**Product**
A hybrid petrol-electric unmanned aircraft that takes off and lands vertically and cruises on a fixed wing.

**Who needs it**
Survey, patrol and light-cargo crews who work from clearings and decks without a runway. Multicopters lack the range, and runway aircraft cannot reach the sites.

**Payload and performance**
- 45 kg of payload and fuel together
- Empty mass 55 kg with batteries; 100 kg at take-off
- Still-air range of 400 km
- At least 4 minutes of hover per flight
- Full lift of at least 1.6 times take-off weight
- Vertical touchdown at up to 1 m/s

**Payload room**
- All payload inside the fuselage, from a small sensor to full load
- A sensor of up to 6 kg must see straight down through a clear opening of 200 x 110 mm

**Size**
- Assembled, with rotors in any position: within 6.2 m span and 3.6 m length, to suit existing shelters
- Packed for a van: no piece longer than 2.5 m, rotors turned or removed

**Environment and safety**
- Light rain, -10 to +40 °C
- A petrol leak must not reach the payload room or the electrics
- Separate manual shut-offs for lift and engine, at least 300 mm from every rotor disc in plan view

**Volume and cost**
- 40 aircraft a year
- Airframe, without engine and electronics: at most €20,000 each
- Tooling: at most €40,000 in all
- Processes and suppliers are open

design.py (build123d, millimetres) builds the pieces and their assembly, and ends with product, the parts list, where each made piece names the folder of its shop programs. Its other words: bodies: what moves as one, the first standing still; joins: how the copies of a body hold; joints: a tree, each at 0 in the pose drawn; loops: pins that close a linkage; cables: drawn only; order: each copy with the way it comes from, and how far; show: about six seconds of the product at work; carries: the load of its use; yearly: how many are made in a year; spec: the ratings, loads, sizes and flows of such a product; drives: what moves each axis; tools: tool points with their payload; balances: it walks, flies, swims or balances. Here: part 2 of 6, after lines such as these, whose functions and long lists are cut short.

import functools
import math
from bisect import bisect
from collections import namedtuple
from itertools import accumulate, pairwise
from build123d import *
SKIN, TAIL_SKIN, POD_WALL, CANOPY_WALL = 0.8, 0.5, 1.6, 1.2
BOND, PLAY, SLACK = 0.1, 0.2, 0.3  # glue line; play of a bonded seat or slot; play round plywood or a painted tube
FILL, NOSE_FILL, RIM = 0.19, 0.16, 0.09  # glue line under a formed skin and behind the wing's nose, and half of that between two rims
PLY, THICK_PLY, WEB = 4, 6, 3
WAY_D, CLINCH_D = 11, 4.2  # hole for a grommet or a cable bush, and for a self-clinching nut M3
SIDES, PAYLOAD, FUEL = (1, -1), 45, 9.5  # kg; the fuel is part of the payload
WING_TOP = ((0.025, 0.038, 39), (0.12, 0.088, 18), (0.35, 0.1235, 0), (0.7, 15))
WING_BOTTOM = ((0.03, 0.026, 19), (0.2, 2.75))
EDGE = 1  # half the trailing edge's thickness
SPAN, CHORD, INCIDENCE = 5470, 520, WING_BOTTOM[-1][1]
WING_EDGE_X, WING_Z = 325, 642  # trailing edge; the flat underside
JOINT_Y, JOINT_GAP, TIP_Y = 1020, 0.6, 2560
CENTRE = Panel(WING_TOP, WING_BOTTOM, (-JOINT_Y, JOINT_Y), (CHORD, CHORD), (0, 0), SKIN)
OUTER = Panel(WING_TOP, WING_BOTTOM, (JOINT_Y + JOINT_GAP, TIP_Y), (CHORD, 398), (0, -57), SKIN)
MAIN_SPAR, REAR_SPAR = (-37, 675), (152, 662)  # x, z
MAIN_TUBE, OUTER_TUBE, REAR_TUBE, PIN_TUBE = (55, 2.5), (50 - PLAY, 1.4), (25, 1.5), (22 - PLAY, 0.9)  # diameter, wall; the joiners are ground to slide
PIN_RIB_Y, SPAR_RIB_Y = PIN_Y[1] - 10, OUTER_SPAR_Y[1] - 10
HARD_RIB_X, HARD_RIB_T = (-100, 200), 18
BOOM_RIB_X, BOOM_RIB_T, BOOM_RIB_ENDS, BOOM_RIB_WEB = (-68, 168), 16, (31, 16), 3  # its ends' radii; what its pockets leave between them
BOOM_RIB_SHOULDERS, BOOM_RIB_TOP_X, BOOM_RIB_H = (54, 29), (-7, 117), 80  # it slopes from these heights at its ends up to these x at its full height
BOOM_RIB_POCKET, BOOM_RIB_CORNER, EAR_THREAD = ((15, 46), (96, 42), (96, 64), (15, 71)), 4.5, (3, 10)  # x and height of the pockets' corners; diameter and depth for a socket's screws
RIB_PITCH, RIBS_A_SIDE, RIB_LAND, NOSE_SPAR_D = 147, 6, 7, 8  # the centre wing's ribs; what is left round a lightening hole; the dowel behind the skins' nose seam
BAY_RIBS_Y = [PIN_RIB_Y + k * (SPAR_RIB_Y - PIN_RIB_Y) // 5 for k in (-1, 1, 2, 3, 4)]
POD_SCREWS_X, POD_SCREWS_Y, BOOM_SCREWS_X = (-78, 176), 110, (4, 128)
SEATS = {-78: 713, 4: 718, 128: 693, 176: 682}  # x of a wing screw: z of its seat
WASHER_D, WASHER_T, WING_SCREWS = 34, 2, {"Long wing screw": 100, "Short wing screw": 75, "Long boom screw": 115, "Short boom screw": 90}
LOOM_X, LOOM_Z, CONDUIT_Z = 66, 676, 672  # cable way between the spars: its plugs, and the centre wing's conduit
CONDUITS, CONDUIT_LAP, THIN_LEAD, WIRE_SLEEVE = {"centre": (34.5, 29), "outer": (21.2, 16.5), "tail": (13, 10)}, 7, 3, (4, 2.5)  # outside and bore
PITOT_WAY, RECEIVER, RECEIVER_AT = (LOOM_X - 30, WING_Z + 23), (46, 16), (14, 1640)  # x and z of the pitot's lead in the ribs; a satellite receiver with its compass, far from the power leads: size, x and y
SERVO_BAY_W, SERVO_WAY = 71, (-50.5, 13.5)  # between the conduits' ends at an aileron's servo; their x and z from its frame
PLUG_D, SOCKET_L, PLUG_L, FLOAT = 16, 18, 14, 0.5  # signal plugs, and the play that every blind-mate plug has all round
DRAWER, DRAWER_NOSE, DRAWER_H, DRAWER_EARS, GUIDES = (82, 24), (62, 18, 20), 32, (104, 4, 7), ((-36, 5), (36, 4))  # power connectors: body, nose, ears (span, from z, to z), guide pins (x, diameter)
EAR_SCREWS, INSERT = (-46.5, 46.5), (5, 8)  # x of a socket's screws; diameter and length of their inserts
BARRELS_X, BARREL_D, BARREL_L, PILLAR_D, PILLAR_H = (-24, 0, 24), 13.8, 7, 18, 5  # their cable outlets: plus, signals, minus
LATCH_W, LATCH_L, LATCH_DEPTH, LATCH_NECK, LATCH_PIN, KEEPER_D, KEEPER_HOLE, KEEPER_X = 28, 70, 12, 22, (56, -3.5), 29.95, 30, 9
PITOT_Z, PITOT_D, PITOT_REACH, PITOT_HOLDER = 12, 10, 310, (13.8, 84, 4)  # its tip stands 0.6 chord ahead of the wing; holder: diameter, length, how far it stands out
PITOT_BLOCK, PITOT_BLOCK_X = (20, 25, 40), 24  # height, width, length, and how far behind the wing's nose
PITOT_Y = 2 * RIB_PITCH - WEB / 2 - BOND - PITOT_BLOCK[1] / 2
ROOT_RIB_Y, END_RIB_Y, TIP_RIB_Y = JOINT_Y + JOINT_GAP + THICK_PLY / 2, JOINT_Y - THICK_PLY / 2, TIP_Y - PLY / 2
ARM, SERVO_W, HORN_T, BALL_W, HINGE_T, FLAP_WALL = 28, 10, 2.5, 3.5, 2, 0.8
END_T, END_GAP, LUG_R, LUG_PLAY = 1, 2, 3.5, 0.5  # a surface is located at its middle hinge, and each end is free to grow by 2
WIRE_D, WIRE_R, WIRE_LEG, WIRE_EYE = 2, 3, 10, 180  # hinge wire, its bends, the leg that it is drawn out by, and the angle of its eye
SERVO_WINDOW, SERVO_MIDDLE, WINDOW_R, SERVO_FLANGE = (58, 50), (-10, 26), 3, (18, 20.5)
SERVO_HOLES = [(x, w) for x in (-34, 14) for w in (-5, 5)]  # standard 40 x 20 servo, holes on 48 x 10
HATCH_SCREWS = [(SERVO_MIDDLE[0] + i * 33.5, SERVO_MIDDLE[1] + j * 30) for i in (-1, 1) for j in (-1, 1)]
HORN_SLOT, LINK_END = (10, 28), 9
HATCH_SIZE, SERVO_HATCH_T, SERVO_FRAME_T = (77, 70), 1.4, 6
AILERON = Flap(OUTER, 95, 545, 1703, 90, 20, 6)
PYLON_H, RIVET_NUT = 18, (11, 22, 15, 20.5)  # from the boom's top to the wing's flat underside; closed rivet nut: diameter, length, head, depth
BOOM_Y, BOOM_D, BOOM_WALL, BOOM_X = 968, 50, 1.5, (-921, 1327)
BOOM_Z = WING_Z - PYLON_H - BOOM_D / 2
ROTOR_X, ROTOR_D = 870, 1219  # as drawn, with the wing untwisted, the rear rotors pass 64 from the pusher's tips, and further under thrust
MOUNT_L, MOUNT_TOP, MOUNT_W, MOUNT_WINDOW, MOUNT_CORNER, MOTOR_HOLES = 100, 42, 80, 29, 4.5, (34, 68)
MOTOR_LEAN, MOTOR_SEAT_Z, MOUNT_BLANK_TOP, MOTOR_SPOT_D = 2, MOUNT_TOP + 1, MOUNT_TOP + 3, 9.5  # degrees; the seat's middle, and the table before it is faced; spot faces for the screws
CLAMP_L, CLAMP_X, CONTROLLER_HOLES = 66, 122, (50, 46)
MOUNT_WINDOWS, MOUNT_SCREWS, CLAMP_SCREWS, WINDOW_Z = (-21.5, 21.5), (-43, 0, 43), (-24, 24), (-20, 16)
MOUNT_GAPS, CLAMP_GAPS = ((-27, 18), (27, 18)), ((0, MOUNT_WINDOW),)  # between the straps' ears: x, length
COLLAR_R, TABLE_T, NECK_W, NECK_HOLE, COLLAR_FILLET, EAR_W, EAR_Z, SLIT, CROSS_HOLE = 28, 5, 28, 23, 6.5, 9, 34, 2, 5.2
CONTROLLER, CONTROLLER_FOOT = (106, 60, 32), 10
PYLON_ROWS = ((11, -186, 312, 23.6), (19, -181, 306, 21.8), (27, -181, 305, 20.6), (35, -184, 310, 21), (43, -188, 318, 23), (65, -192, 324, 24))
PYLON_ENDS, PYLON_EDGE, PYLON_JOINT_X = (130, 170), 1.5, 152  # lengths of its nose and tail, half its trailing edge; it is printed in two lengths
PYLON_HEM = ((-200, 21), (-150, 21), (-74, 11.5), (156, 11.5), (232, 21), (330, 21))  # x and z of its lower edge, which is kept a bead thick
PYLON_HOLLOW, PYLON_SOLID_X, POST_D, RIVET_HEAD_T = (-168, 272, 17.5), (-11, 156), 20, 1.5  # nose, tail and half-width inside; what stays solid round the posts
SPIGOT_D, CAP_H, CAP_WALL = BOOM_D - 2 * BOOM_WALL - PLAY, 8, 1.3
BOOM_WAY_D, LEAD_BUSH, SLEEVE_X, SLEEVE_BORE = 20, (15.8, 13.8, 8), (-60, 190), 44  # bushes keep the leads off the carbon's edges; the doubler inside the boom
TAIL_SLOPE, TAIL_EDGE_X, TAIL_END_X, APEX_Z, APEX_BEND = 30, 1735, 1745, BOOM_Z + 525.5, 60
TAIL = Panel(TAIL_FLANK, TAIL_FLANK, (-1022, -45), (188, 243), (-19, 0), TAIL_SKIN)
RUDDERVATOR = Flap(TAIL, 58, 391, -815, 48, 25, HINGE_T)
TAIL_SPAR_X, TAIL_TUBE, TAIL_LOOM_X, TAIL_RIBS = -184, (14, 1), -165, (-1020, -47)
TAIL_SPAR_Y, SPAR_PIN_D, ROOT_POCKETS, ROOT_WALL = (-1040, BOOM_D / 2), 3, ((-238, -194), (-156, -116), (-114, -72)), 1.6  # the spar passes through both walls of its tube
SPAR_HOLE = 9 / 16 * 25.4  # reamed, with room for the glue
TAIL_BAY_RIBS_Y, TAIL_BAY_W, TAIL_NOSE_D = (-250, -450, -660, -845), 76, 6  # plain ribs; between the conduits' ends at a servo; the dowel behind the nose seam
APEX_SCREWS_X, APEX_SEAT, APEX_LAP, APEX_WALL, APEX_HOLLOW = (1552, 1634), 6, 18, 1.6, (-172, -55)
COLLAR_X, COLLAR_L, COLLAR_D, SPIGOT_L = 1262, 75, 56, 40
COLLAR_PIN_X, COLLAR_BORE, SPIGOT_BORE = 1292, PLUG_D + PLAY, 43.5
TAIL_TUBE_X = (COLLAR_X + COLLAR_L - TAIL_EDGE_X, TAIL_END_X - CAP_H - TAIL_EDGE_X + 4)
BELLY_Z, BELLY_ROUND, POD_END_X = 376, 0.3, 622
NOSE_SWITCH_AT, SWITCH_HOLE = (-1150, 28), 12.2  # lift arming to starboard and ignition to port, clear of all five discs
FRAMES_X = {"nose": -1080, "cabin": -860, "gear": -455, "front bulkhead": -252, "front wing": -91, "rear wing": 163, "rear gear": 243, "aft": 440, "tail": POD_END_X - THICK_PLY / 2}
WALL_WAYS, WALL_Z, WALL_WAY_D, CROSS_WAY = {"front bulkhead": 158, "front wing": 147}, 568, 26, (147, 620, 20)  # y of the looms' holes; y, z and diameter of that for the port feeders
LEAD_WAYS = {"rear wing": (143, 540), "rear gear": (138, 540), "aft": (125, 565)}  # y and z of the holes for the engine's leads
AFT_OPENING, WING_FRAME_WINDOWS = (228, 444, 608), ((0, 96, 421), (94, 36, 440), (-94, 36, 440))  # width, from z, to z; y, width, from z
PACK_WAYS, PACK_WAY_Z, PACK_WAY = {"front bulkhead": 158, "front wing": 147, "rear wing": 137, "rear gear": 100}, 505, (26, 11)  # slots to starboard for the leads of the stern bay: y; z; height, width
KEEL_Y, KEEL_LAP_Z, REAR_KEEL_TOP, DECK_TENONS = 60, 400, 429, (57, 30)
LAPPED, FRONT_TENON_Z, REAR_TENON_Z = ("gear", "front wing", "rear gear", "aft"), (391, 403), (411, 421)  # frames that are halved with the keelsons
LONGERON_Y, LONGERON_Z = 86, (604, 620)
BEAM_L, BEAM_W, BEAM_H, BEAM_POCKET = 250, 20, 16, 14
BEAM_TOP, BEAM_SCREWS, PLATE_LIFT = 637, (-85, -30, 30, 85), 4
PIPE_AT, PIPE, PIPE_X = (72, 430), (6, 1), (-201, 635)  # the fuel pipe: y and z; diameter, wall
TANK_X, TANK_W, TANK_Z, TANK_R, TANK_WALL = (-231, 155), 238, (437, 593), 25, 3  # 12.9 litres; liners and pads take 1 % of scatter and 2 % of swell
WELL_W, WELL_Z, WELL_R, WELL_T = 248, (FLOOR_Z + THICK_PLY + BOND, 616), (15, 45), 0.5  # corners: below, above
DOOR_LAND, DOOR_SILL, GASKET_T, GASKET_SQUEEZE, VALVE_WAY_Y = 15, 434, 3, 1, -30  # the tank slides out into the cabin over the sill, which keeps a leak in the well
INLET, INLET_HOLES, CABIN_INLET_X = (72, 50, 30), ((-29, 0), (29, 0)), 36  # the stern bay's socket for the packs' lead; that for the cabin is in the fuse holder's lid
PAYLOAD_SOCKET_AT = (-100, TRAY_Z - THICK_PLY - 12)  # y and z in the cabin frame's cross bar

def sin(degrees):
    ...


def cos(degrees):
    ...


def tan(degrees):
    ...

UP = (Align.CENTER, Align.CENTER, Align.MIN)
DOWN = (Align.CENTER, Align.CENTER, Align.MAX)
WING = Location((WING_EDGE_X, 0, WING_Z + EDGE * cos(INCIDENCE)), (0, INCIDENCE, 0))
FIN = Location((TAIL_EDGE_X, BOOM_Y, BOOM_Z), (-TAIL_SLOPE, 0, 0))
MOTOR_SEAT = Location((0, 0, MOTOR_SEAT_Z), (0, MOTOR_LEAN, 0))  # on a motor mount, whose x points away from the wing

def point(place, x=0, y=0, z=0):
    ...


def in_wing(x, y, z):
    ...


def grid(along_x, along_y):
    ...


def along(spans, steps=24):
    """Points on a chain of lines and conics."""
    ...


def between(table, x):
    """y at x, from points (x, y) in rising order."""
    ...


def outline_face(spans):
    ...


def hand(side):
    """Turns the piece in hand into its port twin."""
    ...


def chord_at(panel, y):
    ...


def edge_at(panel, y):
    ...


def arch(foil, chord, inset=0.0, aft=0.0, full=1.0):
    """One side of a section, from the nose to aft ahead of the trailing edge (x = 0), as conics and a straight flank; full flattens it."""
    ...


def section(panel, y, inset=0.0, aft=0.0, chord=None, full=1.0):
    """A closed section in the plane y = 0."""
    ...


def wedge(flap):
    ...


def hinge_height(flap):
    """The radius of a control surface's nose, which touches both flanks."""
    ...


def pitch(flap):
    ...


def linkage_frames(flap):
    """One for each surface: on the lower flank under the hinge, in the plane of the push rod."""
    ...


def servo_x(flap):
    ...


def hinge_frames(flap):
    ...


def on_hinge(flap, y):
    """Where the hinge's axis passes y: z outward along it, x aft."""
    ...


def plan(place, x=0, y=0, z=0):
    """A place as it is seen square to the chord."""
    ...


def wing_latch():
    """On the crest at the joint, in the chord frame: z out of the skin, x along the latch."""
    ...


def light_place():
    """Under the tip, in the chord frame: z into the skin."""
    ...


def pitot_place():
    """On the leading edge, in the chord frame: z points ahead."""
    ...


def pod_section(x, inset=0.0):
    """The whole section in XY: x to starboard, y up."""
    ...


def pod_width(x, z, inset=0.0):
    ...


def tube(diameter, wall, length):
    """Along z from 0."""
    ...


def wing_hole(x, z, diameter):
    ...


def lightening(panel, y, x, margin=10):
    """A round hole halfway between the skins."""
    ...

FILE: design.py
def lightened(panel, y, holes, start, aft):
    """A rib's holes, with as many lightening holes as fit between them, from start behind the nose to aft ahead of the trailing edge."""
    holes, edge = list(holes), edge_at(panel, y)
    for x in range(round(edge - chord_at(panel, y)) + start, round(edge - aft), 4):
        _, z, d = lightening(panel, y, x, RIB_LAND if panel != TAIL else 4)
        if d >= 8 and x + d / 2 < edge - aft - RIB_LAND and all(math.dist((x, z), (u, v)) > (d + size) / 2 + RIB_LAND for u, v, size in holes):
            holes.append((x, z, d))
    return holes


def nose_d(panel):
    return TAIL_NOSE_D if panel == TAIL else NOSE_SPAR_D


def nose_at(panel, y):
    """On the axis of the dowel to which both skins are bonded at their seam."""
    glue = FILL if panel == TAIL else NOSE_FILL
    return Vector(edge_at(panel, y) - chord_at(panel, y) + panel.skin + glue + nose_d(panel) / 2, y, 0)


def nose_ends(panel):
    """Between the ribs that close a panel."""
    start, end = {CENTRE: (THICK_PLY - JOINT_Y, JOINT_Y - THICK_PLY), OUTER: (OUTER.y[0] + THICK_PLY, TIP_Y - PLY), TAIL: (TAIL_RIBS[0] + PLY / 2, TAIL_RIBS[1] - PLY / 2)}[panel]
    return nose_at(panel, start + 0.5), nose_at(panel, end - 0.5)


def nose_length(panel):
    start, end = nose_ends(panel)
    return math.floor((end - start).length)


def nose_spar(panel):
    """Along z from 0."""
    with BuildPart() as p:
        Cylinder(nose_d(panel) / 2, nose_length(panel), align=UP)
    return p.part


def make_centre_nose_spar():
    return nose_spar(CENTRE)


def make_outer_nose_spar():
    return nose_spar(OUTER)


def make_tail_nose_spar():
    return nose_spar(TAIL)


def edge_frame(flap, place):
    """On the trailing edge behind a place: x aft and square to the edge, z square to the chord."""
    return plan(place, flap.chord, 0, EDGE)


def hinge_at(flap):
    """The hinge's axis in an edge frame, as (x, z)."""
    frame = hinge_frames(flap)[0]
    at = point(edge_frame(flap, frame).inverse() * frame, 0, 0, hinge_height(flap))
    return at.X, at.Z


def web_x(flap):
    """The rear web's back face, in an edge frame."""
    return round(hinge_at(flap)[0] - hinge_height(flap) - 1.5, 1)


def room(panel, x):
    """Bottom and top of what fits between the flanks, at x ahead of the trailing edge."""
    return [face * (EDGE - x * tan(foil[-1][1]) - (panel.skin + FILL) / cos(foil[-1][1])) for face, foil in ((-1, panel.bottom), (1, panel.top))]


def rib(panel, y, thickness, aft, holes, notch=None, slot=None, tab=None, nose=False):
    """Flat, about y = 0; its outline is that of its narrower face. slot and tab: x, z, length, height. nose: notched for the nose spar."""
    narrow = min((y - thickness / 2, y + thickness / 2), key=lambda at: chord_at(panel, at))
    with BuildPart() as p:
        extrude(section(panel, narrow, panel.skin + FILL, aft), amount=thickness / 2, both=True)
        if tab:
            with Locations((tab[0], 0, tab[1])):
                Box(tab[2], thickness, tab[3])
        with BuildSketch(Plane.XZ):
            for x, z, d in holes:
                with Locations((x, z)):
                    Circle(d / 2)
            if notch:
                with Locations((notch.X, notch.Z)):
                    Rectangle(LATCH_NECK + 2 * BOND, 2 * (LATCH_DEPTH + BOND))
            if slot:
                with Locations(slot[:2]):
                    Rectangle(*slot[2:])
            if nose:
                with Locations((nose_at(panel, y).X - 10, 0)):
                    SlotCenterToCenter(20, nose_d(panel) + SLACK)
        extrude(amount=thickness, both=True, mode=Mode.SUBTRACT)
    return p.part


def joint_rib_holes(main, rear):
    holes = [wing_hole(*MAIN_SPAR, main + PLAY), wing_hole(*REAR_SPAR, rear + PLAY), wing_hole(LOOM_X, LOOM_Z, PLUG_D + PLAY)]
    return holes + [lightening(CENTRE, 0, x, 12) for x in (-446, -135)]


def make_end_rib():
    return rib(CENTRE, 0, THICK_PLY, 12, joint_rib_holes(MAIN_TUBE[0], REAR_TUBE[0]), wing_latch().position)


def make_centre_rib():
    holes = [wing_hole(*MAIN_SPAR, MAIN_TUBE[0] + PLAY), wing_hole(*REAR_SPAR, REAR_TUBE[0] + PLAY), wing_hole(LOOM_X, CONDUIT_Z, CONDUITS["centre"][0] + PLAY), wing_hole(*PITOT_WAY, THIN_LEAD + 2)]
    return rib(CENTRE, 0, WEB, 12, lightened(CENTRE, 0, holes, 80, 40), nose=True)


def make_pitot_block():
    """Bonded to the side of a rib, it carries the pitot's holder; along z."""
    with BuildPart() as p:
        Box(*PITOT_BLOCK, align=DOWN)
        Hole((PITOT_HOLDER[0] + PLAY) / 2)
    return p.part


def wire_slot():
    """x, z, length and width of the root rib's slot, in which the hinge wire's leg lies, shut in by the centre wing."""
    wire = on_hinge(AILERON, ROOT_RIB_Y).position
    return wire.X - WIRE_LEG / 2, wire.Z, WIRE_LEG + 5, WIRE_D + 0.6


def make_root_rib():
    x, z, *size = wire_slot()
    with BuildPart() as p:
        add(rib(OUTER, ROOT_RIB_Y, THICK_PLY, 12, joint_rib_holes(OUTER_TUBE[0], PIN_TUBE[0]), wing_latch().position))
        with BuildSketch(Plane.XZ), Locations((x, z)):
            SlotOverall(*size)
        extrude(amount=THICK_PLY, both=True, mode=Mode.SUBTRACT)
    return p.part


def to_web(flap):
    """From the trailing edge to where a rib butts against the rear web."""
    return WEB + BOND + 0.15 - web_x(flap)


def on_web(flap, y):
    """The middle of the rear web's tenons and slots at y, in the chord frame."""
    web = Plane(web_place(flap) * Pos(-WEB / 2, 0, tongue(flap)[0]))
    return web.origin + web.y_dir * ((y - web.origin.Y) / web.y_dir.Y)


def mortise(flap, y):
    """For the web's tenon, which sets a rib's station and keeps it from turning on the spar."""
    at = on_web(flap, y)
    return at.X, at.Z, WEB + 2 * PLAY, tongue(flap)[1] + PLAY


def wire_hole(flap, y):
    at = on_hinge(flap, y).position
    return at.X, at.Z, WIRE_SLEEVE[0] + SLACK if flap == AILERON else WIRE_D + 1


def servo_seats(flap):
    """Inside the lower skin, in the middle of each servo's window."""
    return [frame * Pos(servo_x(flap) + SERVO_MIDDLE[0], SERVO_MIDDLE[1], flap.panel.skin + FILL) for frame in linkage_frames(flap)]


def servo_way(k, y):
    """On the conduits' axis where it passes an aileron's servo, in the chord frame."""
    return point(servo_seats(AILERON)[k], SERVO_WAY[0], y, SERVO_WAY[1])


def loom_at(y):
    """The cable way of an outer panel, in the chord frame: from its plug to the first servo, and straight on past the second."""
    root, bend = in_wing(LOOM_X, JOINT_Y + PLUG_L, LOOM_Z), servo_way(0, -SERVO_BAY_W / 2)
    other = root if y < bend.Y else servo_way(1, 0)
    return bend + (other - bend) * ((y - bend.Y) / (other.Y - bend.Y))


def loom_hole(y):
    """Beyond the servos only the light's lead runs on."""
    return loom_at(y).X, loom_at(y).Z, CONDUITS["outer"][0] + 0.5 if y < SPAR_RIB_Y else THIN_LEAD + 2


def joiner_holes(y):
    """Of a rib between the root and the aileron."""
    return [wing_hole(*MAIN_SPAR, OUTER_TUBE[0] + PLAY), wing_hole(*REAR_SPAR, PIN_TUBE[0] + PLAY), loom_hole(y), wire_hole(AILERON, y)]


def make_pin_rib():
    return rib(OUTER, PIN_RIB_Y, PLY, 12, lightened(OUTER, PIN_RIB_Y, joiner_holes(PIN_RIB_Y), 40, 150), slot=mortise(AILERON, PIN_RIB_Y), nose=True)


def bay_rib(k):
    """The outer panel's plain ribs. The first runs to the trailing edge, the others to the rear web."""
    y = BAY_RIBS_Y[k]
    holes, aft = (joiner_holes(y), 12) if y < PIN_RIB_Y else ([wing_hole(*MAIN_SPAR, OUTER_TUBE[0] + PLAY), loom_hole(y)], to_web(AILERON))
    return rib(OUTER, y, WEB, aft, lightened(OUTER, y, holes, 40, max(aft, 40)), nose=True)


def make_first_rib():
    return bay_rib(0)


def make_second_rib():
    return bay_rib(1)


def make_third_rib():
    return bay_rib(2)


def make_fourth_rib():
    return bay_rib(3)


def make_fifth_rib():
    return bay_rib(4)


def make_spar_rib():
    at, holes = on_web(AILERON, SPAR_RIB_Y), lightened(OUTER, SPAR_RIB_Y, [wing_hole(*MAIN_SPAR, OUTER_TUBE[0] + PLAY), loom_hole(SPAR_RIB_Y)], 40, to_web(AILERON))
    return rib(OUTER, SPAR_RIB_Y, PLY, to_web(AILERON), holes, tab=(at.X - 1, at.Z, WEB + 1.5, tongue(AILERON)[1]), nose=True)


def make_tip_rib():
    return rib(OUTER, TIP_RIB_Y, PLY, 12, lightened(OUTER, TIP_RIB_Y, [loom_hole(TIP_RIB_Y)], 40, to_web(AILERON)), slot=mortise(AILERON, TIP_RIB_Y))


def tail_rib(y, *holes):
    return rib(TAIL, y, PLY, 14, [(TAIL_SPAR_X, 0, TAIL_TUBE[0] + PLAY), lightening(TAIL, y, -140, 5), *holes], slot=mortise(RUDDERVATOR, y))


def make_tail_top_rib():
    return tail_rib(TAIL_RIBS[0])


def make_tail_root_rib():
    return tail_rib(TAIL_RIBS[1], (TAIL_LOOM_X, 0, CONDUITS["tail"][0] + PLAY), wire_hole(RUDDERVATOR, TAIL_RIBS[1]))


def tail_bay_rib(k):
    """The tail's plain ribs, from the root upward; the last lies beyond the servos' leads."""
    y = TAIL_BAY_RIBS_Y[k]
    holes = [(TAIL_SPAR_X, 0, TAIL_TUBE[0] + PLAY), *[(TAIL_LOOM_X, 0, CONDUITS["tail"][0] + PLAY)] * (y > RUDDERVATOR.first)]
    return rib(TAIL, y, WEB, to_web(RUDDERVATOR), lightened(TAIL, y, holes, 60, to_web(RUDDERVATOR)), nose=True)


def make_first_tail_rib():
    return tail_bay_rib(0)


def make_second_tail_rib():
    return tail_bay_rib(1)


def make_third_tail_rib():
    return tail_bay_rib(2)


def make_fourth_tail_rib():
    return tail_bay_rib(3)


def web_place(flap):
    return edge_frame(flap, hinge_frames(flap)[1]) * Pos(web_x(flap), 0, 0)


def tongue(flap):
    """Middle and height of the tongue by which a hinge rib stands in the web."""
    low, high = room(flap.panel, web_x(flap))
    return (low + high) / 2, round((high - low) / 2)


def tongues(flap):
    """Place along the web, and thickness, of each hinge rib and lug."""
    return [(k * pitch(flap) / 2, flap.lug if k % 2 else HINGE_T) for k in range(-2, 3)]


def rear_web(flap, start, end, ribs=()):
    """Closes a panel ahead of its control surfaces. It is tenoned into the ribs whose faces lie at y = start and end; its back face lies on x = 0."""
    low, high = room(flap.panel, web_x(flap))
    middle, tall = tongue(flap)
    first, last, *between_ends = (point(web_place(flap).inverse(), *on_web(flap, y)).Y for y in (start + PLAY, end - PLAY, *ribs))
    with BuildPart() as p:
        with BuildSketch(Plane.YZ):
            with Locations((first, low)):
                Rectangle(last - first, high - low + BOND * (flap == AILERON), align=(Align.MIN, Align.MIN))
            with Locations(((first + last) / 2, middle)):
                Rectangle(last - first + 2 * PLY, tall)
            for y, thickness in (*tongues(flap), *((y, PLY + PLAY) for y in between_ends)):
                with Locations((y, middle)):
                    Rectangle(thickness + PLAY, tall + PLAY, mode=Mode.SUBTRACT)
        extrude(amount=-WEB)
    return p.part


def make_aileron_web():
    """The same strip serves both sides, turned end for end."""
    return rear_web(AILERON, PIN_RIB_Y + PLY / 2, TIP_Y - PLY, [SPAR_RIB_Y])


def make_tail_web():
    return rear_web(RUDDERVATOR, TAIL_RIBS[0] + PLY / 2, TAIL_RIBS[1] - PLY / 2)


def hinge_rib(flap, lug=False):
    """In an edge frame: it carries the hinge wire, and closes the panel beside a surface or, as a lug, stands in the slot at its middle."""
    front, (middle, tall) = web_x(flap) + BOND, tongue(flap)
    (low, high), (end_low, end_high) = room(flap.panel, front), room(flap.panel, -20)
    with BuildPart() as p:
        with BuildSketch(Plane.XZ):
            if lug:
                x, z = hinge_at(flap)
                Polygon((front, low + 0.5), (x, z - LUG_R), (x, z + LUG_R), (front, high - 0.5), align=None)
                with Locations((x, z)):
                    Circle(LUG_R)
            else:
                Polygon((front, low), (-20, end_low), (-20, end_high), (front, high), align=None)
            with Locations((front + 1, middle)):
                Rectangle(WEB + 4, tall, align=(Align.MAX, Align.CENTER))
            with Locations(hinge_at(flap)):
                Circle((WIRE_D + 0.1) / 2, mode=Mode.SUBTRACT)
        extrude(amount=(flap.lug if lug else HINGE_T) / 2, both=True)
    return p.part


def make_aileron_hinge():
    return hinge_rib(AILERON)


def make_tail_hinge():
    return hinge_rib(RUDDERVATOR)


def make_aileron_lug():
    return hinge_rib(AILERON, lug=True)


def make_tail_lug():
    return hinge_rib(RUDDERVATOR, lug=True)

def wire_place(flap):
    """Where a hinge wire's axis meets that of its leg: z out along the hinge, x along the leg."""
    if flap == AILERON:
        return on_hinge(flap, JOINT_Y + JOINT_GAP + WIRE_D / 2) * Rot(0, 180, 0)
    return on_hinge(flap, (BOOM_D + WIRE_D) / 2 + SLACK) * Rot(0, 0, -math.degrees(math.atan2(WIRE_R, WIRE_LEG)))


def wire_length(flap):
    """To just short of the rib that stops it."""
    end = TIP_Y - PLY if flap == AILERON else TAIL_RIBS[0] + PLY / 2
    return round((on_hinge(flap, end).position - wire_place(flap).position).length - PLAY, 1)


def hinge_wire(flap):
    """One wire hinges both surfaces of a panel, and is drawn out to change them. The tail's ends in an eye for a screw."""
    with BuildPart() as p:
        with BuildLine() as path:
            FilletPolyline((0, 0, -wire_length(flap)), (0, 0, 0), (WIRE_LEG, 0, 0), radius=WIRE_R)
            if flap == RUDDERVATOR:
                CenterArc((WIRE_LEG, WIRE_R), WIRE_R, -90, WIRE_EYE)
        with BuildSketch(Plane.XY.offset(-wire_length(flap))):
            Circle(WIRE_D / 2)
        sweep(path=path.wire())
    return p.part


def make_aileron_wire():
    return hinge_wire(AILERON)


def make_tail_wire():
    return hinge_wire(RUDDERVATOR)


def wire_eye():
    """On top of the tail wire's eye, in the tail's frame."""
    return wire_place(RUDDERVATOR) * Pos(WIRE_LEG, WIRE_R, WIRE_D / 2)


def flap_corners(flap, inset=0.0, past=None):
    """Where the nose meets the two flanks, and where these end, about the hinge's axis; with past, so far behind the trailing edge."""
    r, lean = hinge_height(flap), wedge(flap)
    top = Vector(sin(lean), cos(lean)) * (r - inset)
    end = flap.chord + (-2.2 * inset / tan(lean) if past is None else past)
    return [Vector(0, inset - r), Vector(end, inset - r), Vector(end, top.Y - (end - top.X) * tan(lean)), top]


def flap_section(flap, inset=0.0, past=None):
    """In XY."""
    with BuildSketch() as s:
        Circle(hinge_height(flap) - inset)
        Polygon(*flap_corners(flap, inset, past), Vector(0, 0), align=None)
    return s.sketch


def control_surface(flap):
    """One skin, wrapped round the nose and bonded shut at the trailing edge. About its hinge, which is the y axis; the slots for its lug and its horn lie in the middle."""
    outside, inside = flap_section(flap), flap_section(flap, FLAP_WALL, 0.5)
    with BuildPart() as p:
        with BuildSketch(Plane.XZ):
            add(outside)
            add(inside, mode=Mode.SUBTRACT)
        extrude(amount=flap.length / 2, both=True)
        with BuildSketch(Plane.XY.offset(-hinge_height(flap) - 1)), Locations((sum(HORN_SLOT) / 2, 0)):
            SlotCenterToCenter(HORN_SLOT[1] - HORN_SLOT[0], HORN_T + PLAY)
        extrude(amount=FLAP_WALL + 1.5, mode=Mode.SUBTRACT)
        with BuildSketch(), Locations((LUG_R + LUG_PLAY - 15, 0)):
            SlotCenterToCenter(30, flap.lug + LUG_PLAY)
        extrude(amount=hinge_height(flap) + 1, both=True, mode=Mode.SUBTRACT)
    return p.part


def make_aileron():
    return control_surface(AILERON)


def make_ruddervator():
    return control_surface(RUDDERVATOR)


def flap_rib(flap, inset, thickness):
    """With the hinge wire's hole; about y = 0."""
    section = flap_section(flap, inset)
    with BuildPart() as p:
        with BuildSketch(Plane.XZ):
            add(section)
            Circle((WIRE_D + PLAY) / 2, mode=Mode.SUBTRACT)
        extrude(amount=thickness / 2, both=True)
    return p.part


def make_aileron_rib():
    """One on each side of the lug."""
    return flap_rib(AILERON, FLAP_WALL + BOND, WEB)


def make_ruddervator_rib():
    return flap_rib(RUDDERVATOR, FLAP_WALL + BOND, WEB)


def make_aileron_end():
    return flap_rib(AILERON, 0, END_T)


def make_ruddervator_end():
    return flap_rib(RUDDERVATOR, 0, END_T)


def arm_way(flap):
    """Servo arm and horn both stand square to the line between their axes."""
    lean = math.degrees(math.asin((hinge_height(flap) - SERVO_W) / flap.reach))
    return Vector(sin(lean), 0, -cos(lean))


def horn(flap):
    """About the hinge. Its tongue goes through the surface's lower wall, up to the upper one."""
    r, eye = hinge_height(flap), arm_way(flap) * ARM
    roof = [(p.X, p.Y - 0.3) for p in flap_corners(flap, FLAP_WALL)[:1:-1]]
    fore, aft = HORN_SLOT
    with BuildPart() as p:
        with BuildSketch(Plane.XZ):
            with BuildLine():
                Polyline((fore - 3, -r - BOND), (aft + 5, -r - BOND))
                CenterArc((eye.X, eye.Z), 4.5, 0, 360)
            make_hull()
            Polygon((fore, -r - 1), (aft, -r - 1), (aft, between(roof, aft)), (fore, between(roof, fore)), align=None)
            with Locations((eye.X, eye.Z)):
                Circle(1.55, mode=Mode.SUBTRACT)
        extrude(amount=HORN_T / 2, both=True)
    return p.part


def make_aileron_horn():
    return horn(AILERON)


def make_tail_horn():
    return horn(RUDDERVATOR)


def make_servo_frame():
    """A doubler round a servo's window, for the hatch's screws."""
    with BuildPart() as p:
        with BuildSketch():
            RectangleRounded(*HATCH_SIZE, 5)
            RectangleRounded(*SERVO_WINDOW, 2, mode=Mode.SUBTRACT)
            with Locations(*((x - SERVO_MIDDLE[0], y - SERVO_MIDDLE[1]) for x, y in HATCH_SCREWS)):
                Circle(0.85, mode=Mode.SUBTRACT)
        extrude(amount=SERVO_FRAME_T)
    return p.part


def servo_hatch(side):
    """Lies on the skin and carries its servo between two posts; the servo's shaft is over x = 0."""
    with BuildPart() as p:
        with BuildSketch():
            with Locations(SERVO_MIDDLE):
                RectangleRounded(*HATCH_SIZE, 5)
            with Locations((0, BALL_W + 1.5)):
                RectangleRounded(26, 5, 2, mode=Mode.SUBTRACT)
            with Locations(*HATCH_SCREWS):
                Circle(1.3, mode=Mode.SUBTRACT)
        extrude(amount=-SERVO_HATCH_T)
        with Locations(*((x, SERVO_FLANGE[1] + 5) for x in (SERVO_HOLES[0][0] - 0.2, SERVO_HOLES[-1][0] + 0.2))):
            Box(7.6, 10, 2 * SERVO_W - 1, align=UP)
        with Locations(*((x, SERVO_FLANGE[1] + 5, SERVO_W + w) for x, w in SERVO_HOLES)):
            Cylinder(1.15, 10, rotation=(90, 0, 0), mode=Mode.SUBTRACT)
        hand(side)
    return p.part


def make_right_servo_hatch():
    return servo_hatch(1)


def make_left_servo_hatch():
    return servo_hatch(-1)


def hard_rib_outline(screws=POD_SCREWS_X, glue=FILL):
    """In XY, with x aft and y up from the wing's underside: with a seat for each screw, and a window for the power socket, rebated for its ears."""
    skin_line = [point(WING, p.X, 0, p.Y) for p in along(arch(WING_TOP, CHORD, SKIN + glue), 12)]
    roof = [(p.X, p.Z - WING_Z) for p in skin_line]
    (fore, aft), floor = HARD_RIB_X, SKIN
    with BuildSketch() as s:
        with BuildLine():
            Spline(*((x, between(roof, x)) for x in range(fore, aft + 1, 30)))
            Polyline((fore, between(roof, fore)), (fore, floor + 1), (fore + 10, floor), (aft, floor), (aft, between(roof, aft)))
        make_face()
        for x in screws:
            with Locations((x, SEATS[x] - WING_Z + 20)):
                RectangleRounded(WASHER_D + 15, 40, 4.5, mode=Mode.SUBTRACT)
        with Locations((LOOM_X, 0)):
            RectangleRounded(DRAWER[0] + PLAY, 2 * (DRAWER_H + 6), 4.5, mode=Mode.SUBTRACT)
            RectangleRounded(DRAWER_EARS[0] + 2 * PLAY, 2 * DRAWER_EARS[2], 4.5, mode=Mode.SUBTRACT)
    return s.sketch


def spar_holes():
    """In a hard rib or a boom rib: (x, height, diameter)."""
    return [(x, z - WING_Z, d + PLAY) for (x, z), (d, _) in ((MAIN_SPAR, MAIN_TUBE), (REAR_SPAR, REAR_TUBE))]


def bolted_rib(outline, thickness, screws, ear_hole, ear_depth):
    with BuildPart() as p:
        extrude(Plane.XZ * outline, amount=thickness / 2, both=True)
        for x, z, d in spar_holes():
            with Locations((x, 0, z)):
                Cylinder(d / 2, thickness, rotation=(90, 0, 0), mode=Mode.SUBTRACT)
        with Locations(*((x, 0, 0) for x in screws)):
            Cylinder(4.25, 100, align=UP, mode=Mode.SUBTRACT)
        with Locations(*((LOOM_X + x, 0, 0) for x in EAR_SCREWS)):
            Cylinder(ear_hole / 2, DRAWER_EARS[2] + ear_depth, align=UP, mode=Mode.SUBTRACT)
    return p.part


def make_hard_rib():
    """Takes the loads of the pod's wing screws into both spars."""
    return bolted_rib(hard_rib_outline(), HARD_RIB_T, POD_SCREWS_X, INSERT[0], INSERT[1] + 2)


def boom_rib_outline():
    """A hard rib's, with the boom's seats, and cut back to a ring round each spar."""
    fore, aft = ([(x, 0), (x, shoulder), (top, BOOM_RIB_H)] for x, shoulder, top in zip(BOOM_RIB_X, BOOM_RIB_SHOULDERS, BOOM_RIB_TOP_X))
    with BuildSketch() as s:
        Polygon(*aft, *fore[::-1], align=None)
        for end, radius in zip((0, -1), BOOM_RIB_ENDS):
            fillet(s.vertices().group_by(Axis.X)[end], radius)
        add(hard_rib_outline(BOOM_SCREWS_X, BOND), mode=Mode.INTERSECT)
    return s.sketch


def boom_rib_pocket():
    with BuildSketch() as s:
        Polygon(*BOOM_RIB_POCKET, align=None)
        fillet(s.vertices(), BOOM_RIB_CORNER)
    return s.sketch


def make_boom_rib():
    """Carries a boom's pitching moment over the power socket into the main spar. Its anodising and the glue line keep it off the carbon."""
    with BuildPart() as p:
        add(bolted_rib(boom_rib_outline(), BOOM_RIB_T, BOOM_SCREWS_X, *EAR_THREAD))
        for side in SIDES:
            extrude(Plane.XZ.offset(side * BOOM_RIB_WEB / 2) * boom_rib_pocket(), amount=side * BOOM_RIB_T / 2, mode=Mode.SUBTRACT)
    return p.part


def conduit_runs():
    """Each length of conduit or sleeve to starboard: its size, and its two ends on the aircraft. They are bonded into the ribs, so that a loom can be drawn through the closed panel."""
    bay, (upper, lower) = SERVO_BAY_W / 2, (seat.position.Y for seat in servo_seats(RUDDERVATOR))
    outer = {"Root conduit": (loom_at(JOINT_Y + JOINT_GAP + THICK_PLY + 3), servo_way(0, -bay)), "Outer conduit": (servo_way(0, bay), servo_way(1, -bay))}
    tail = {"Lower tail conduit": (TAIL_RIBS[1] + PLY / 2 - 0.5, lower + TAIL_BAY_W / 2), "Upper tail conduit": (lower - TAIL_BAY_W / 2, upper + TAIL_BAY_W / 2)}
    return {
        "Centre conduit": (CONDUITS["centre"], *(Vector(LOOM_X, y, CONDUIT_Z) for y in (RIB_PITCH - CONDUIT_LAP, RIBS_A_SIDE * RIB_PITCH + CONDUIT_LAP))),
        **{name: (CONDUITS["outer"], *(point(WING, *end) for end in ends)) for name, ends in outer.items()},
        **{name: (CONDUITS["tail"], *(point(FIN, TAIL_LOOM_X, y) for y in ends)) for name, ends in tail.items()},
        "Wire sleeve": (WIRE_SLEEVE, *(point(WING * on_hinge(AILERON, y)) for y in (ROOT_RIB_Y + THICK_PLY / 2 + PLAY, PIN_RIB_Y + PLY / 2))),
    }


RUNS = conduit_runs()


def run_length(name):
    return math.floor((RUNS[name][2] - RUNS[name][1]).length)


def conduit(name):
    """Along z from 0. Its corrugations are not drawn"""
    outside, inside = RUNS[name][0]
    return tube(outside, (outside - inside) / 2, run_length(name))


def pitot_lead():
    """From the holder over the main spar to the starboard power socket."""
    start, over = point(WING * pitot_place(), 0, 0, PITOT_HOLDER[2] - PITOT_HOLDER[1]), MAIN_SPAR[1] + MAIN_TUBE[0] / 2 + 5
    x, z = PITOT_WAY
    return [start, start + Plane(WING).x_dir * 20, *(Vector(MAIN_SPAR[0] + dx, PITOT_Y, over) for dx in (-32, 32)), Vector(x, PITOT_Y - 30, z), Vector(x, POD_SCREWS_Y + DRAWER[1] / 2, z)]


def light_lead():
    """From the outer servo to the light, in the chord frame."""
    return [servo_way(1, 0), loom_at(TIP_Y + 12), point(light_place(), 0, 0, 30), point(light_place(), 0, 0, 9)]


def make_tail_root():
    """Fairs a tail panel into its tube; the spar, not the fairing, carries the panel."""
    y = TAIL.y[1] + BOND
    with BuildPart() as p:
        extrude(Pos(0, y, 0) * section(TAIL, y), amount=-y - 10, dir=(0, 1, 0))
        for fore, aft in ROOT_POCKETS:
            extrude(Pos(0, y, 0) * section(TAIL, y, ROOT_WALL, -aft).split(Plane.YZ.offset(fore)), amount=-y, dir=(0, 1, 0), mode=Mode.SUBTRACT)
        Cylinder(BOOM_D / 2 + BOND, 600, rotation=(0, 90, 0), mode=Mode.SUBTRACT)
        for x, d in ((TAIL_SPAR_X, TAIL_TUBE[0] + PLAY), (TAIL_LOOM_X, WAY_D)):
            with Locations((x, y, 0)):
                Cylinder(d / 2, 80, rotation=(90, 0, 0), mode=Mode.SUBTRACT)
        with Locations(on_hinge(RUDDERVATOR, y)):
            Cylinder((WIRE_D + 1) / 2, 80, mode=Mode.SUBTRACT)
    return p.part


def apex(side):
    """Bends from a tail panel into the flat top, and laps over its twin there."""
    y = TAIL.y[0] - BOND
    corner = -(APEX_Z - BOOM_Z) / sin(TAIL_SLOPE)
    start = corner + APEX_BEND * tan(TAIL_SLOPE / 2)
    bend = Axis((0, start, -APEX_BEND), (1, 0, 0))
    level, to_middle = FIN.inverse() * Pos(0, 0, APEX_Z), point(FIN, 0, start).Y - APEX_BEND * sin(TAIL_SLOPE)
    hollow = section(TAIL, y, APEX_WALL, edge_at(TAIL, y) - APEX_HOLLOW[1]).split(Plane.YZ.offset(APEX_HOLLOW[0]))
    with BuildPart() as p:
        for profile, lap, mode in ((section(TAIL, y), APEX_LAP, Mode.ADD), (hollow, -APEX_LAP - 4, Mode.SUBTRACT)):
            extrude(Pos(0, y, 0) * profile, amount=y - start, dir=(0, -1, 0), mode=mode)
            revolve(Pos(0, start, 0) * profile, bend, TAIL_SLOPE, mode=mode)
            extrude((Pos(0, start, 0) * profile).rotate(bend, TAIL_SLOPE), amount=to_middle + lap, dir=Plane(level).y_dir * -1, mode=mode)
        with Locations(level * Pos(TAIL_EDGE_X, APEX_LAP + PLAY, 0)):
            Box(500, 50, 30, align=(Align.CENTER, Align.MAX, Align.MAX if side > 0 else Align.MIN), mode=Mode.SUBTRACT)
        for x in APEX_SCREWS_X:
            with Locations(level * Pos(x, 0, 0)):
                Cylinder(2.25, 40, mode=Mode.SUBTRACT)
            with Locations(level * Pos(x, 0, side * APEX_SEAT)):
                Cylinder(8, 10, align=UP if side > 0 else DOWN, mode=Mode.SUBTRACT)
        with Locations((TAIL_SPAR_X, TAIL_SPAR_Y[0] - 0.5, 0)):
            Cylinder((TAIL_TUBE[0] + PLAY) / 2, 30, rotation=(-90, 0, 0), align=UP, mode=Mode.SUBTRACT)
    with BuildPart() as upright:
        add(p.part.moved(FIN))
        hand(side)
    return upright.part


def make_right_apex():
    return apex(1)


def make_left_apex():
    return apex(-1)


# ---------------------------------------------------------------- booms


def sleeve_holes():
    """Down through the top wall of boom and sleeve, for the rivet nuts and the power plug's leads: (x, diameter)."""
    return [*((x, RIVET_NUT[0]) for x in BOOM_SCREWS_X), *((LOOM_X + x, LEAD_BUSH[0] + PLAY) for x in BARRELS_X)]


def boom_holes():
    return [*sleeve_holes(), *((way * (ROTOR_X - CLAMP_X), BOOM_WAY_D) for way in (-1, 1))]


def make_boom():
    with BuildPart() as p:
        with BuildSketch(Plane.YZ.offset(BOOM_X[0])):
            Circle(BOOM_D / 2)
            Circle(BOOM_D / 2 - BOOM_WALL, mode=Mode.SUBTRACT)
        extrude(amount=BOOM_X[1] - BOOM_X[0])
        for x, d in boom_holes():
            with Locations((x, 0, 0)):
                Cylinder(d / 2, BOOM_D, align=UP, mode=Mode.SUBTRACT)
        with Locations((COLLAR_PIN_X, 0, 0)):
            Cylinder(CROSS_HOLE / 2, 2 * BOOM_D, mode=Mode.SUBTRACT)
        with Locations((-ROTOR_X, 0, 0), (ROTOR_X, 0, 0)):
            Cylinder(CROSS_HOLE / 2, 2 * BOOM_D, rotation=(90, 0, 0), mode=Mode.SUBTRACT)
    return p.part


def make_boom_sleeve():
    """Bonded and riveted inside the boom where its bending is greatest and its holes are."""
    with BuildPart() as p:
        with BuildSketch(Plane.YZ.offset(SLEEVE_X[0])):
            Circle(SPIGOT_D / 2)
            Circle(SLEEVE_BORE / 2, mode=Mode.SUBTRACT)
        extrude(amount=SLEEVE_X[1] - SLEEVE_X[0])
        for x, d in sleeve_holes():
            with Locations((x, 0, 0)):
                Cylinder(d / 2, BOOM_D, align=UP, mode=Mode.SUBTRACT)
    return p.part


def make_plug_plate():
    """Bonded in the boom's end, it holds the plug on to which the tail slides."""
    return washer(SPIGOT_D, PLUG_D + PLAY, THICK_PLY)


def cap_outline():
    """(radius, z) of the crown, of the spigot from its tip, and of the hollow."""
    r, spigot = BOOM_D / 2, SPIGOT_D / 2
    return [(r - 3, -CAP_H), (r, 3 - CAP_H)], [(spigot - 0.5, 12), (spigot, 11.5), (spigot, 0), (r, 0)], [(spigot - CAP_WALL, 12), (spigot - CAP_WALL, CAP_WALL - CAP_H)]


def make_boom_cap():
    crown, spigot, hollow = cap_outline()
    with BuildPart() as p:
        with BuildSketch(Plane.XZ):
            Polygon((0, -CAP_H), *crown, *spigot[::-1], *hollow, (0, hollow[-1][1]), align=None)
        revolve(axis=Axis.Z)
    return p.part


def collar_outline():
    """(radius, z) of the sleeve and its bore from the mouth, and of the spigot and its bore from the other end."""
    seat, end, bore = BOOM_X[1] - COLLAR_X, COLLAR_L + SPIGOT_L, (BOOM_D + SLACK) / 2
    sleeve, mouth = [(COLLAR_D / 2 - 1, 0), (COLLAR_D / 2, 1), (COLLAR_D / 2, COLLAR_L)], [(bore + 0.8, 0), (bore, 0.8), (bore, seat)]
    spigot, hollow = [(SPIGOT_D / 2 - 0.5, end), (SPIGOT_D / 2, end - 0.5), (SPIGOT_D / 2, COLLAR_L)], [(SPIGOT_BORE / 2, end), (SPIGOT_BORE / 2, seat + 6)]
    return sleeve, mouth, spigot, hollow


def make_tail_collar():
    """Along z from its mouth: it slides over the boom's end, and is bonded into the tail tube."""
    sleeve, mouth, spigot, hollow = collar_outline()
    with BuildPart() as p:
        with BuildSketch(Plane.XZ):
            Polygon(*sleeve, *spigot[::-1], *hollow, (COLLAR_BORE / 2, hollow[-1][1]), (COLLAR_BORE / 2, mouth[-1][1]), *mouth[::-1], align=None)
        revolve(axis=Axis.Z)
        with Locations((0, 0, COLLAR_PIN_X - COLLAR_X)):
            Cylinder(CROSS_HOLE / 2, 2 * COLLAR_D, rotation=(0, 90, 0), mode=Mode.SUBTRACT)
    return p.part


def tail_tube_holes():
    """Into a tail tube, for the spar, its pin, the servo leads, the hinge wire and its screw: (place with z out of the hole, diameter, depth)."""
    spar, leads = (Pos(x, -BOOM_D / 2, 0) * Rot(90, 0, 0) for x in (TAIL_SPAR_X, TAIL_LOOM_X))
    pin = [(Rot(turn, 0, 0) * Pos(TAIL_SPAR_X, 0, BOOM_D / 2), SPAR_PIN_D, 3) for turn in (0, 180)]
    return [(spar, SPAR_HOLE, BOOM_D + 1), *pin, (leads, WAY_D, 3), (wire_place(RUDDERVATOR), WIRE_D + 2, BOOM_D + 4), (wire_eye(), 2.8, 6)]


def make_tail_tube():
    """In the tail's frame."""
    with BuildPart() as p:
        with BuildSketch(Plane.YZ.offset(TAIL_TUBE_X[0])):
            Circle(BOOM_D / 2)
            Circle(BOOM_D / 2 - BOOM_WALL, mode=Mode.SUBTRACT)
        extrude(amount=TAIL_TUBE_X[1] - TAIL_TUBE_X[0])
        for place, d, depth in tail_tube_holes():
            with Locations(place):
                Cylinder(d / 2, depth, align=DOWN, mode=Mode.SUBTRACT)
    return p.part


def pylon_section(z, nose, tail, half):
    """Level, about the boom's axis: a round nose, parallel sides and a fine tail."""
    fore, aft = nose + PYLON_ENDS[0], tail - PYLON_ENDS[1]
    side = [[(nose, 0), (nose, 0.6 * half), (nose + 0.3 * PYLON_ENDS[0], half), (fore, half)], [(fore, half), (aft, half)], [(aft, half), (aft + 0.6 * PYLON_ENDS[1], half), (tail, PYLON_EDGE)]]
    spans = [*side, [(tail, PYLON_EDGE), (tail, -PYLON_EDGE)], *([(x, -y) for x, y in span[::-1]] for span in side[::-1])]
    return outline_face([[Vector(x, y, z) for x, y in span] for span in spans])


@functools.cache
def pylon_body():
    """The whole chord long, from the boom's shoulders up to the wing's underside; hollow ahead of and behind the two posts."""
    under = [[point(WING, p.X, 0, -p.Y) - Vector(0, 0, BOOM_Z) for p in span] for span in arch(WING_BOTTOM, CHORD, -PLAY)]
    nose, tail = under[0][0], under[-1][-1]
    wing = outline_face([*under, *pairwise([tail, tail + Vector(0, 0, 100), nose + Vector(0, 0, 50), nose])])
    top = WING_Z - BOOM_Z
    with BuildPart() as hollow:
        extrude(pylon_section(0, *PYLON_HOLLOW), amount=100, dir=(0, 0, 1))
        with Locations((sum(PYLON_SOLID_X) / 2, 0, 0)):
            Box(PYLON_SOLID_X[1] - PYLON_SOLID_X[0], BOOM_D, 200, mode=Mode.SUBTRACT)
    with BuildPart() as p:
        loft([pylon_section(*row) for row in PYLON_ROWS])
        extrude(wing, amount=BOOM_D, both=True, mode=Mode.SUBTRACT)
        Cylinder(BOOM_D / 2 + BOND, 2 * CHORD, rotation=(0, 90, 0), mode=Mode.SUBTRACT)
        with BuildSketch(Plane.XZ):
            Polygon((PYLON_HEM[0][0], 0), (PYLON_HEM[-1][0], 0), *PYLON_HEM[::-1], align=None)
        extrude(amount=BOOM_D, both=True, mode=Mode.SUBTRACT)
        add(hollow.part, mode=Mode.SUBTRACT)
        with BuildSketch():
            with Locations(*((x, 0) for x in BOOM_SCREWS_X)):
                Circle((POST_D + PLAY) / 2)
            with Locations((LOOM_X, 0)):
                SlotCenterToCenter(BARRELS_X[2] - BARRELS_X[0], PILLAR_D + PLAY)
        extrude(amount=top + 1, mode=Mode.SUBTRACT)
        with BuildSketch(Plane.XY.offset(top - 1.5 - BOND / 2)), Locations((LOOM_X, 0)):
            RectangleRounded(DRAWER[0] + PLAY, DRAWER[1] + PLAY, 4)
        extrude(amount=3, mode=Mode.SUBTRACT)
    return p.part


def make_pylon():
    with BuildPart() as p:
        add(pylon_body())
        split(bisect_by=Plane.YZ.offset(PYLON_JOINT_X), keep=Keep.BOTTOM)
    return p.part


def make_pylon_tail():
    with BuildPart() as p:
        add(pylon_body())
        split(bisect_by=Plane.YZ.offset(PYLON_JOINT_X + BOND / 2))
    return p.part


def make_pylon_post():
    """Stands on a rivet nut's head, and takes the boom screw's pull so that the pylon isn't crushed."""
    return washer(POST_D, 8.5, PYLON_H - RIVET_HEAD_T)


def collar_profile(width, top):
    """A collar for the boom, with its ears, under a flat table on a neck; in XY."""
    with BuildSketch() as s:
        Circle(COLLAR_R)
        Rectangle(NECK_W, MOUNT_TOP - 1, align=(Align.CENTER, Align.MIN))
        with Locations((0, MOUNT_TOP - TABLE_T)):
            RectangleRounded(width, top - MOUNT_TOP + TABLE_T, 1, align=(Align.CENTER, Align.MIN))
        with Locations((0, -EAR_Z + 4)):
            RectangleRounded(2 * EAR_W, 19, 2)
        fillet([v for v in s.vertices() if abs(abs(v.X) - (NECK_W / 2 if v.Y > 0 else EAR_W)) < 0.01 and v.Y > -COLLAR_R], COLLAR_FILLET)
        Circle((BOOM_D + SLACK) / 2, mode=Mode.SUBTRACT)
    return s.sketch


def mount_holes():
    """Down through the table: (x, y, diameter). They only save weight."""
    return [(x, 0, NECK_HOLE) for x in (-30, 0, 30)]


def motor_screws():
    """On a mount, where their heads bear; z points into the motor."""
    return [MOTOR_SEAT * Pos(x, y, -TABLE_T) for x, y in grid(*MOTOR_HOLES)]


def clamp_holes():
    return [(0, 0, NECK_HOLE), *((x, y, 4) for x, y in grid(*CONTROLLER_HOLES))]


def collar(length, width, windows, gaps, screws, holes, top=MOUNT_TOP):
    """About the boom's axis, which is x. Its screws draw the slit shut."""
    with BuildPart() as p:
        extrude(Plane.YZ * collar_profile(width, top), amount=length / 2, both=True)
        with Locations((0, 0, -EAR_Z)):
            Box(length, SLIT, 30, mode=Mode.SUBTRACT)
        with BuildSketch(Plane.XZ), Locations(*((x, sum(WINDOW_Z) / 2) for x in windows)):
            RectangleRounded(MOUNT_WINDOW, WINDOW_Z[1] - WINDOW_Z[0], MOUNT_CORNER)
        extrude(amount=50, both=True, mode=Mode.SUBTRACT)
        for x, gap in gaps:
            with Locations((x, 0, WINDOW_Z[0] + MOUNT_CORNER)):
                Box(gap, MOUNT_W, EAR_Z, align=DOWN, mode=Mode.SUBTRACT)
        with Locations(*((x, 0, -EAR_Z) for x in screws)):
            Cylinder(2.25, EAR_W, rotation=(90, 0, 0), align=UP, mode=Mode.SUBTRACT)
            Cylinder(2, EAR_W, rotation=(90, 0, 0), align=DOWN, mode=Mode.SUBTRACT)
        for x, y, d in holes:
            with Locations((x, y, 20 if y == 0 else MOUNT_TOP - TABLE_T - 2)):
                Cylinder(d / 2, MOUNT_TOP, align=UP, mode=Mode.SUBTRACT)
    return p.part


def make_motor_mount():
    """A bolt through its middle strap and the boom fixes its station and keeps it from turning."""
    with BuildPart() as p:
        add(collar(MOUNT_L, MOUNT_W, MOUNT_WINDOWS, MOUNT_GAPS, MOUNT_SCREWS, mount_holes(), MOUNT_BLANK_TOP))
        split(bisect_by=Plane(MOTOR_SEAT), keep=Keep.BOTTOM)
        with Locations(*motor_screws()):
            Cylinder(2.75, TABLE_T + 1, align=UP, mode=Mode.SUBTRACT)
            Cylinder(MOTOR_SPOT_D / 2, TABLE_T, align=DOWN, mode=Mode.SUBTRACT)
        Cylinder(CROSS_HOLE / 2, 2 * COLLAR_R + 2, rotation=(90, 0, 0), mode=Mode.SUBTRACT)
    return p.part


def make_controller_clamp():
    """Its table is as wide as the controller, and its collar parted into two straps."""
    return collar(CLAMP_L, CONTROLLER[1], (0,), CLAMP_GAPS, CLAMP_SCREWS, clamp_holes())


# ---------------------------------------------------------------- frames and fittings of the pod


def frame_outline(x, thickness):
    """What fits the pod at both faces of a frame. In the steep nose it fits closer, and a fillet of glue fills the wedge behind its edge."""
    narrow = min((x - thickness / 2, x + thickness / 2), key=lambda at: pod_width(at, 520))
    return pod_section(narrow, POD_WALL + (BOND / 2 if x == FRAMES_X["nose"] else BOND))


def sharp_corners(face):
    edges = face.outer_wire().order_edges()
    return [after @ 0 for before, after in pairwise([edges[-1], *edges]) if (before % 1).get_angle(after % 0) > 8]

def well_section(grown=0.0, low=None):
    """The well's outside with so much more all round, or with its bottom at the height low, as it lies in a sketch across the pod."""
    low = low or WELL_Z[0] - grown
    with BuildSketch() as s:
        with Locations((0, low)):
            Rectangle(WELL_W + 2 * grown, WELL_Z[1] + grown - low, align=(Align.CENTER, Align.MIN))
        fillet(s.vertices().group_by(Axis.Y)[0], WELL_R[0] + min(grown, BOND))
        fillet(s.vertices().group_by(Axis.Y)[-1], WELL_R[1] + grown)
    return s.sketch


def door_opening():
    return well_section(-3 * WELL_T, DOOR_SILL)


def door_screws():
    """Round the front bulkhead's opening: (y, z, angle of the nut's plate)."""
    out, middle = DOOR_LAND / 2, sum(TANK_Z) / 2
    rows = [(side * 45, z, 90) for side in SIDES for z in (DOOR_SILL - out, WELL_Z[1] + out)]
    return rows + [(side * (WELL_W / 2 + out), middle + z, 0) for side in SIDES for z in (-66, 0, 66)]


def inlet_screws():
    """y and z in the rear gear frame."""
    return [(PACK_WAYS["rear gear"], PACK_WAY_Z + x) for x, _ in INLET_HOLES]


def frame_holes(name):
    """Round holes in a frame: (y, z, diameter)."""
    holes = [(y, BEAM_TOP - BEAM_H / 2, 5.5) for y in BEAM_SCREWS] * ("wing" in name) + [(*PIPE_AT, WAY_D)] * (name in ("rear gear", "aft"))
    if name in LEAD_WAYS:
        holes += [(side * LEAD_WAYS[name][0], LEAD_WAYS[name][1], 8) for side in SIDES]
    if name in WALL_WAYS:
        holes += [(side * WALL_WAYS[name], WALL_Z, WALL_WAY_D) for side in SIDES]
    more = {"cabin": [(*PAYLOAD_SOCKET_AT, SWITCH_HOLE)], "front bulkhead": [CROSS_WAY, *((y, z, 4.5) for y, z, _ in door_screws())], "tail": [(*at, 6.5) for at in firewall_screws()]}
    more["rear gear"] = [(*at, 6.5) for at in inlet_screws()]
    return holes + more.get(name, []) + [(*PIPE_AT, WAY_D + 6)] * (name in ("rear wing", "tail"))


def frame_slots(name):
    """Laps and mortises on each side of a frame: (y, width, from z, to z)."""
    wide = THICK_PLY + SLACK
    front, rear, longeron = ((y, wide, low - BOND, high + BOND) for y, (low, high) in ((KEEL_Y, FRONT_TENON_Z), (KEEL_Y, REAR_TENON_Z), (LONGERON_Y, LONGERON_Z)))
    deck = (DECK_TENONS[0], DECK_TENONS[1] + PLAY, BEAM_TOP - THICK_PLY, WING_Z)
    slots = {"rear wing": [front, rear, longeron, deck], "rear gear": [longeron], "aft": [longeron, (0, 2 * KEEL_Y - wide, BELLY_Z, AFT_OPENING[1] + 1)], "tail": [rear, longeron]}
    return slots.get(name, []) + [(KEEL_Y, wide, KEEL_LAP_Z, AFT_OPENING[1] + 1)] * (name in LAPPED)
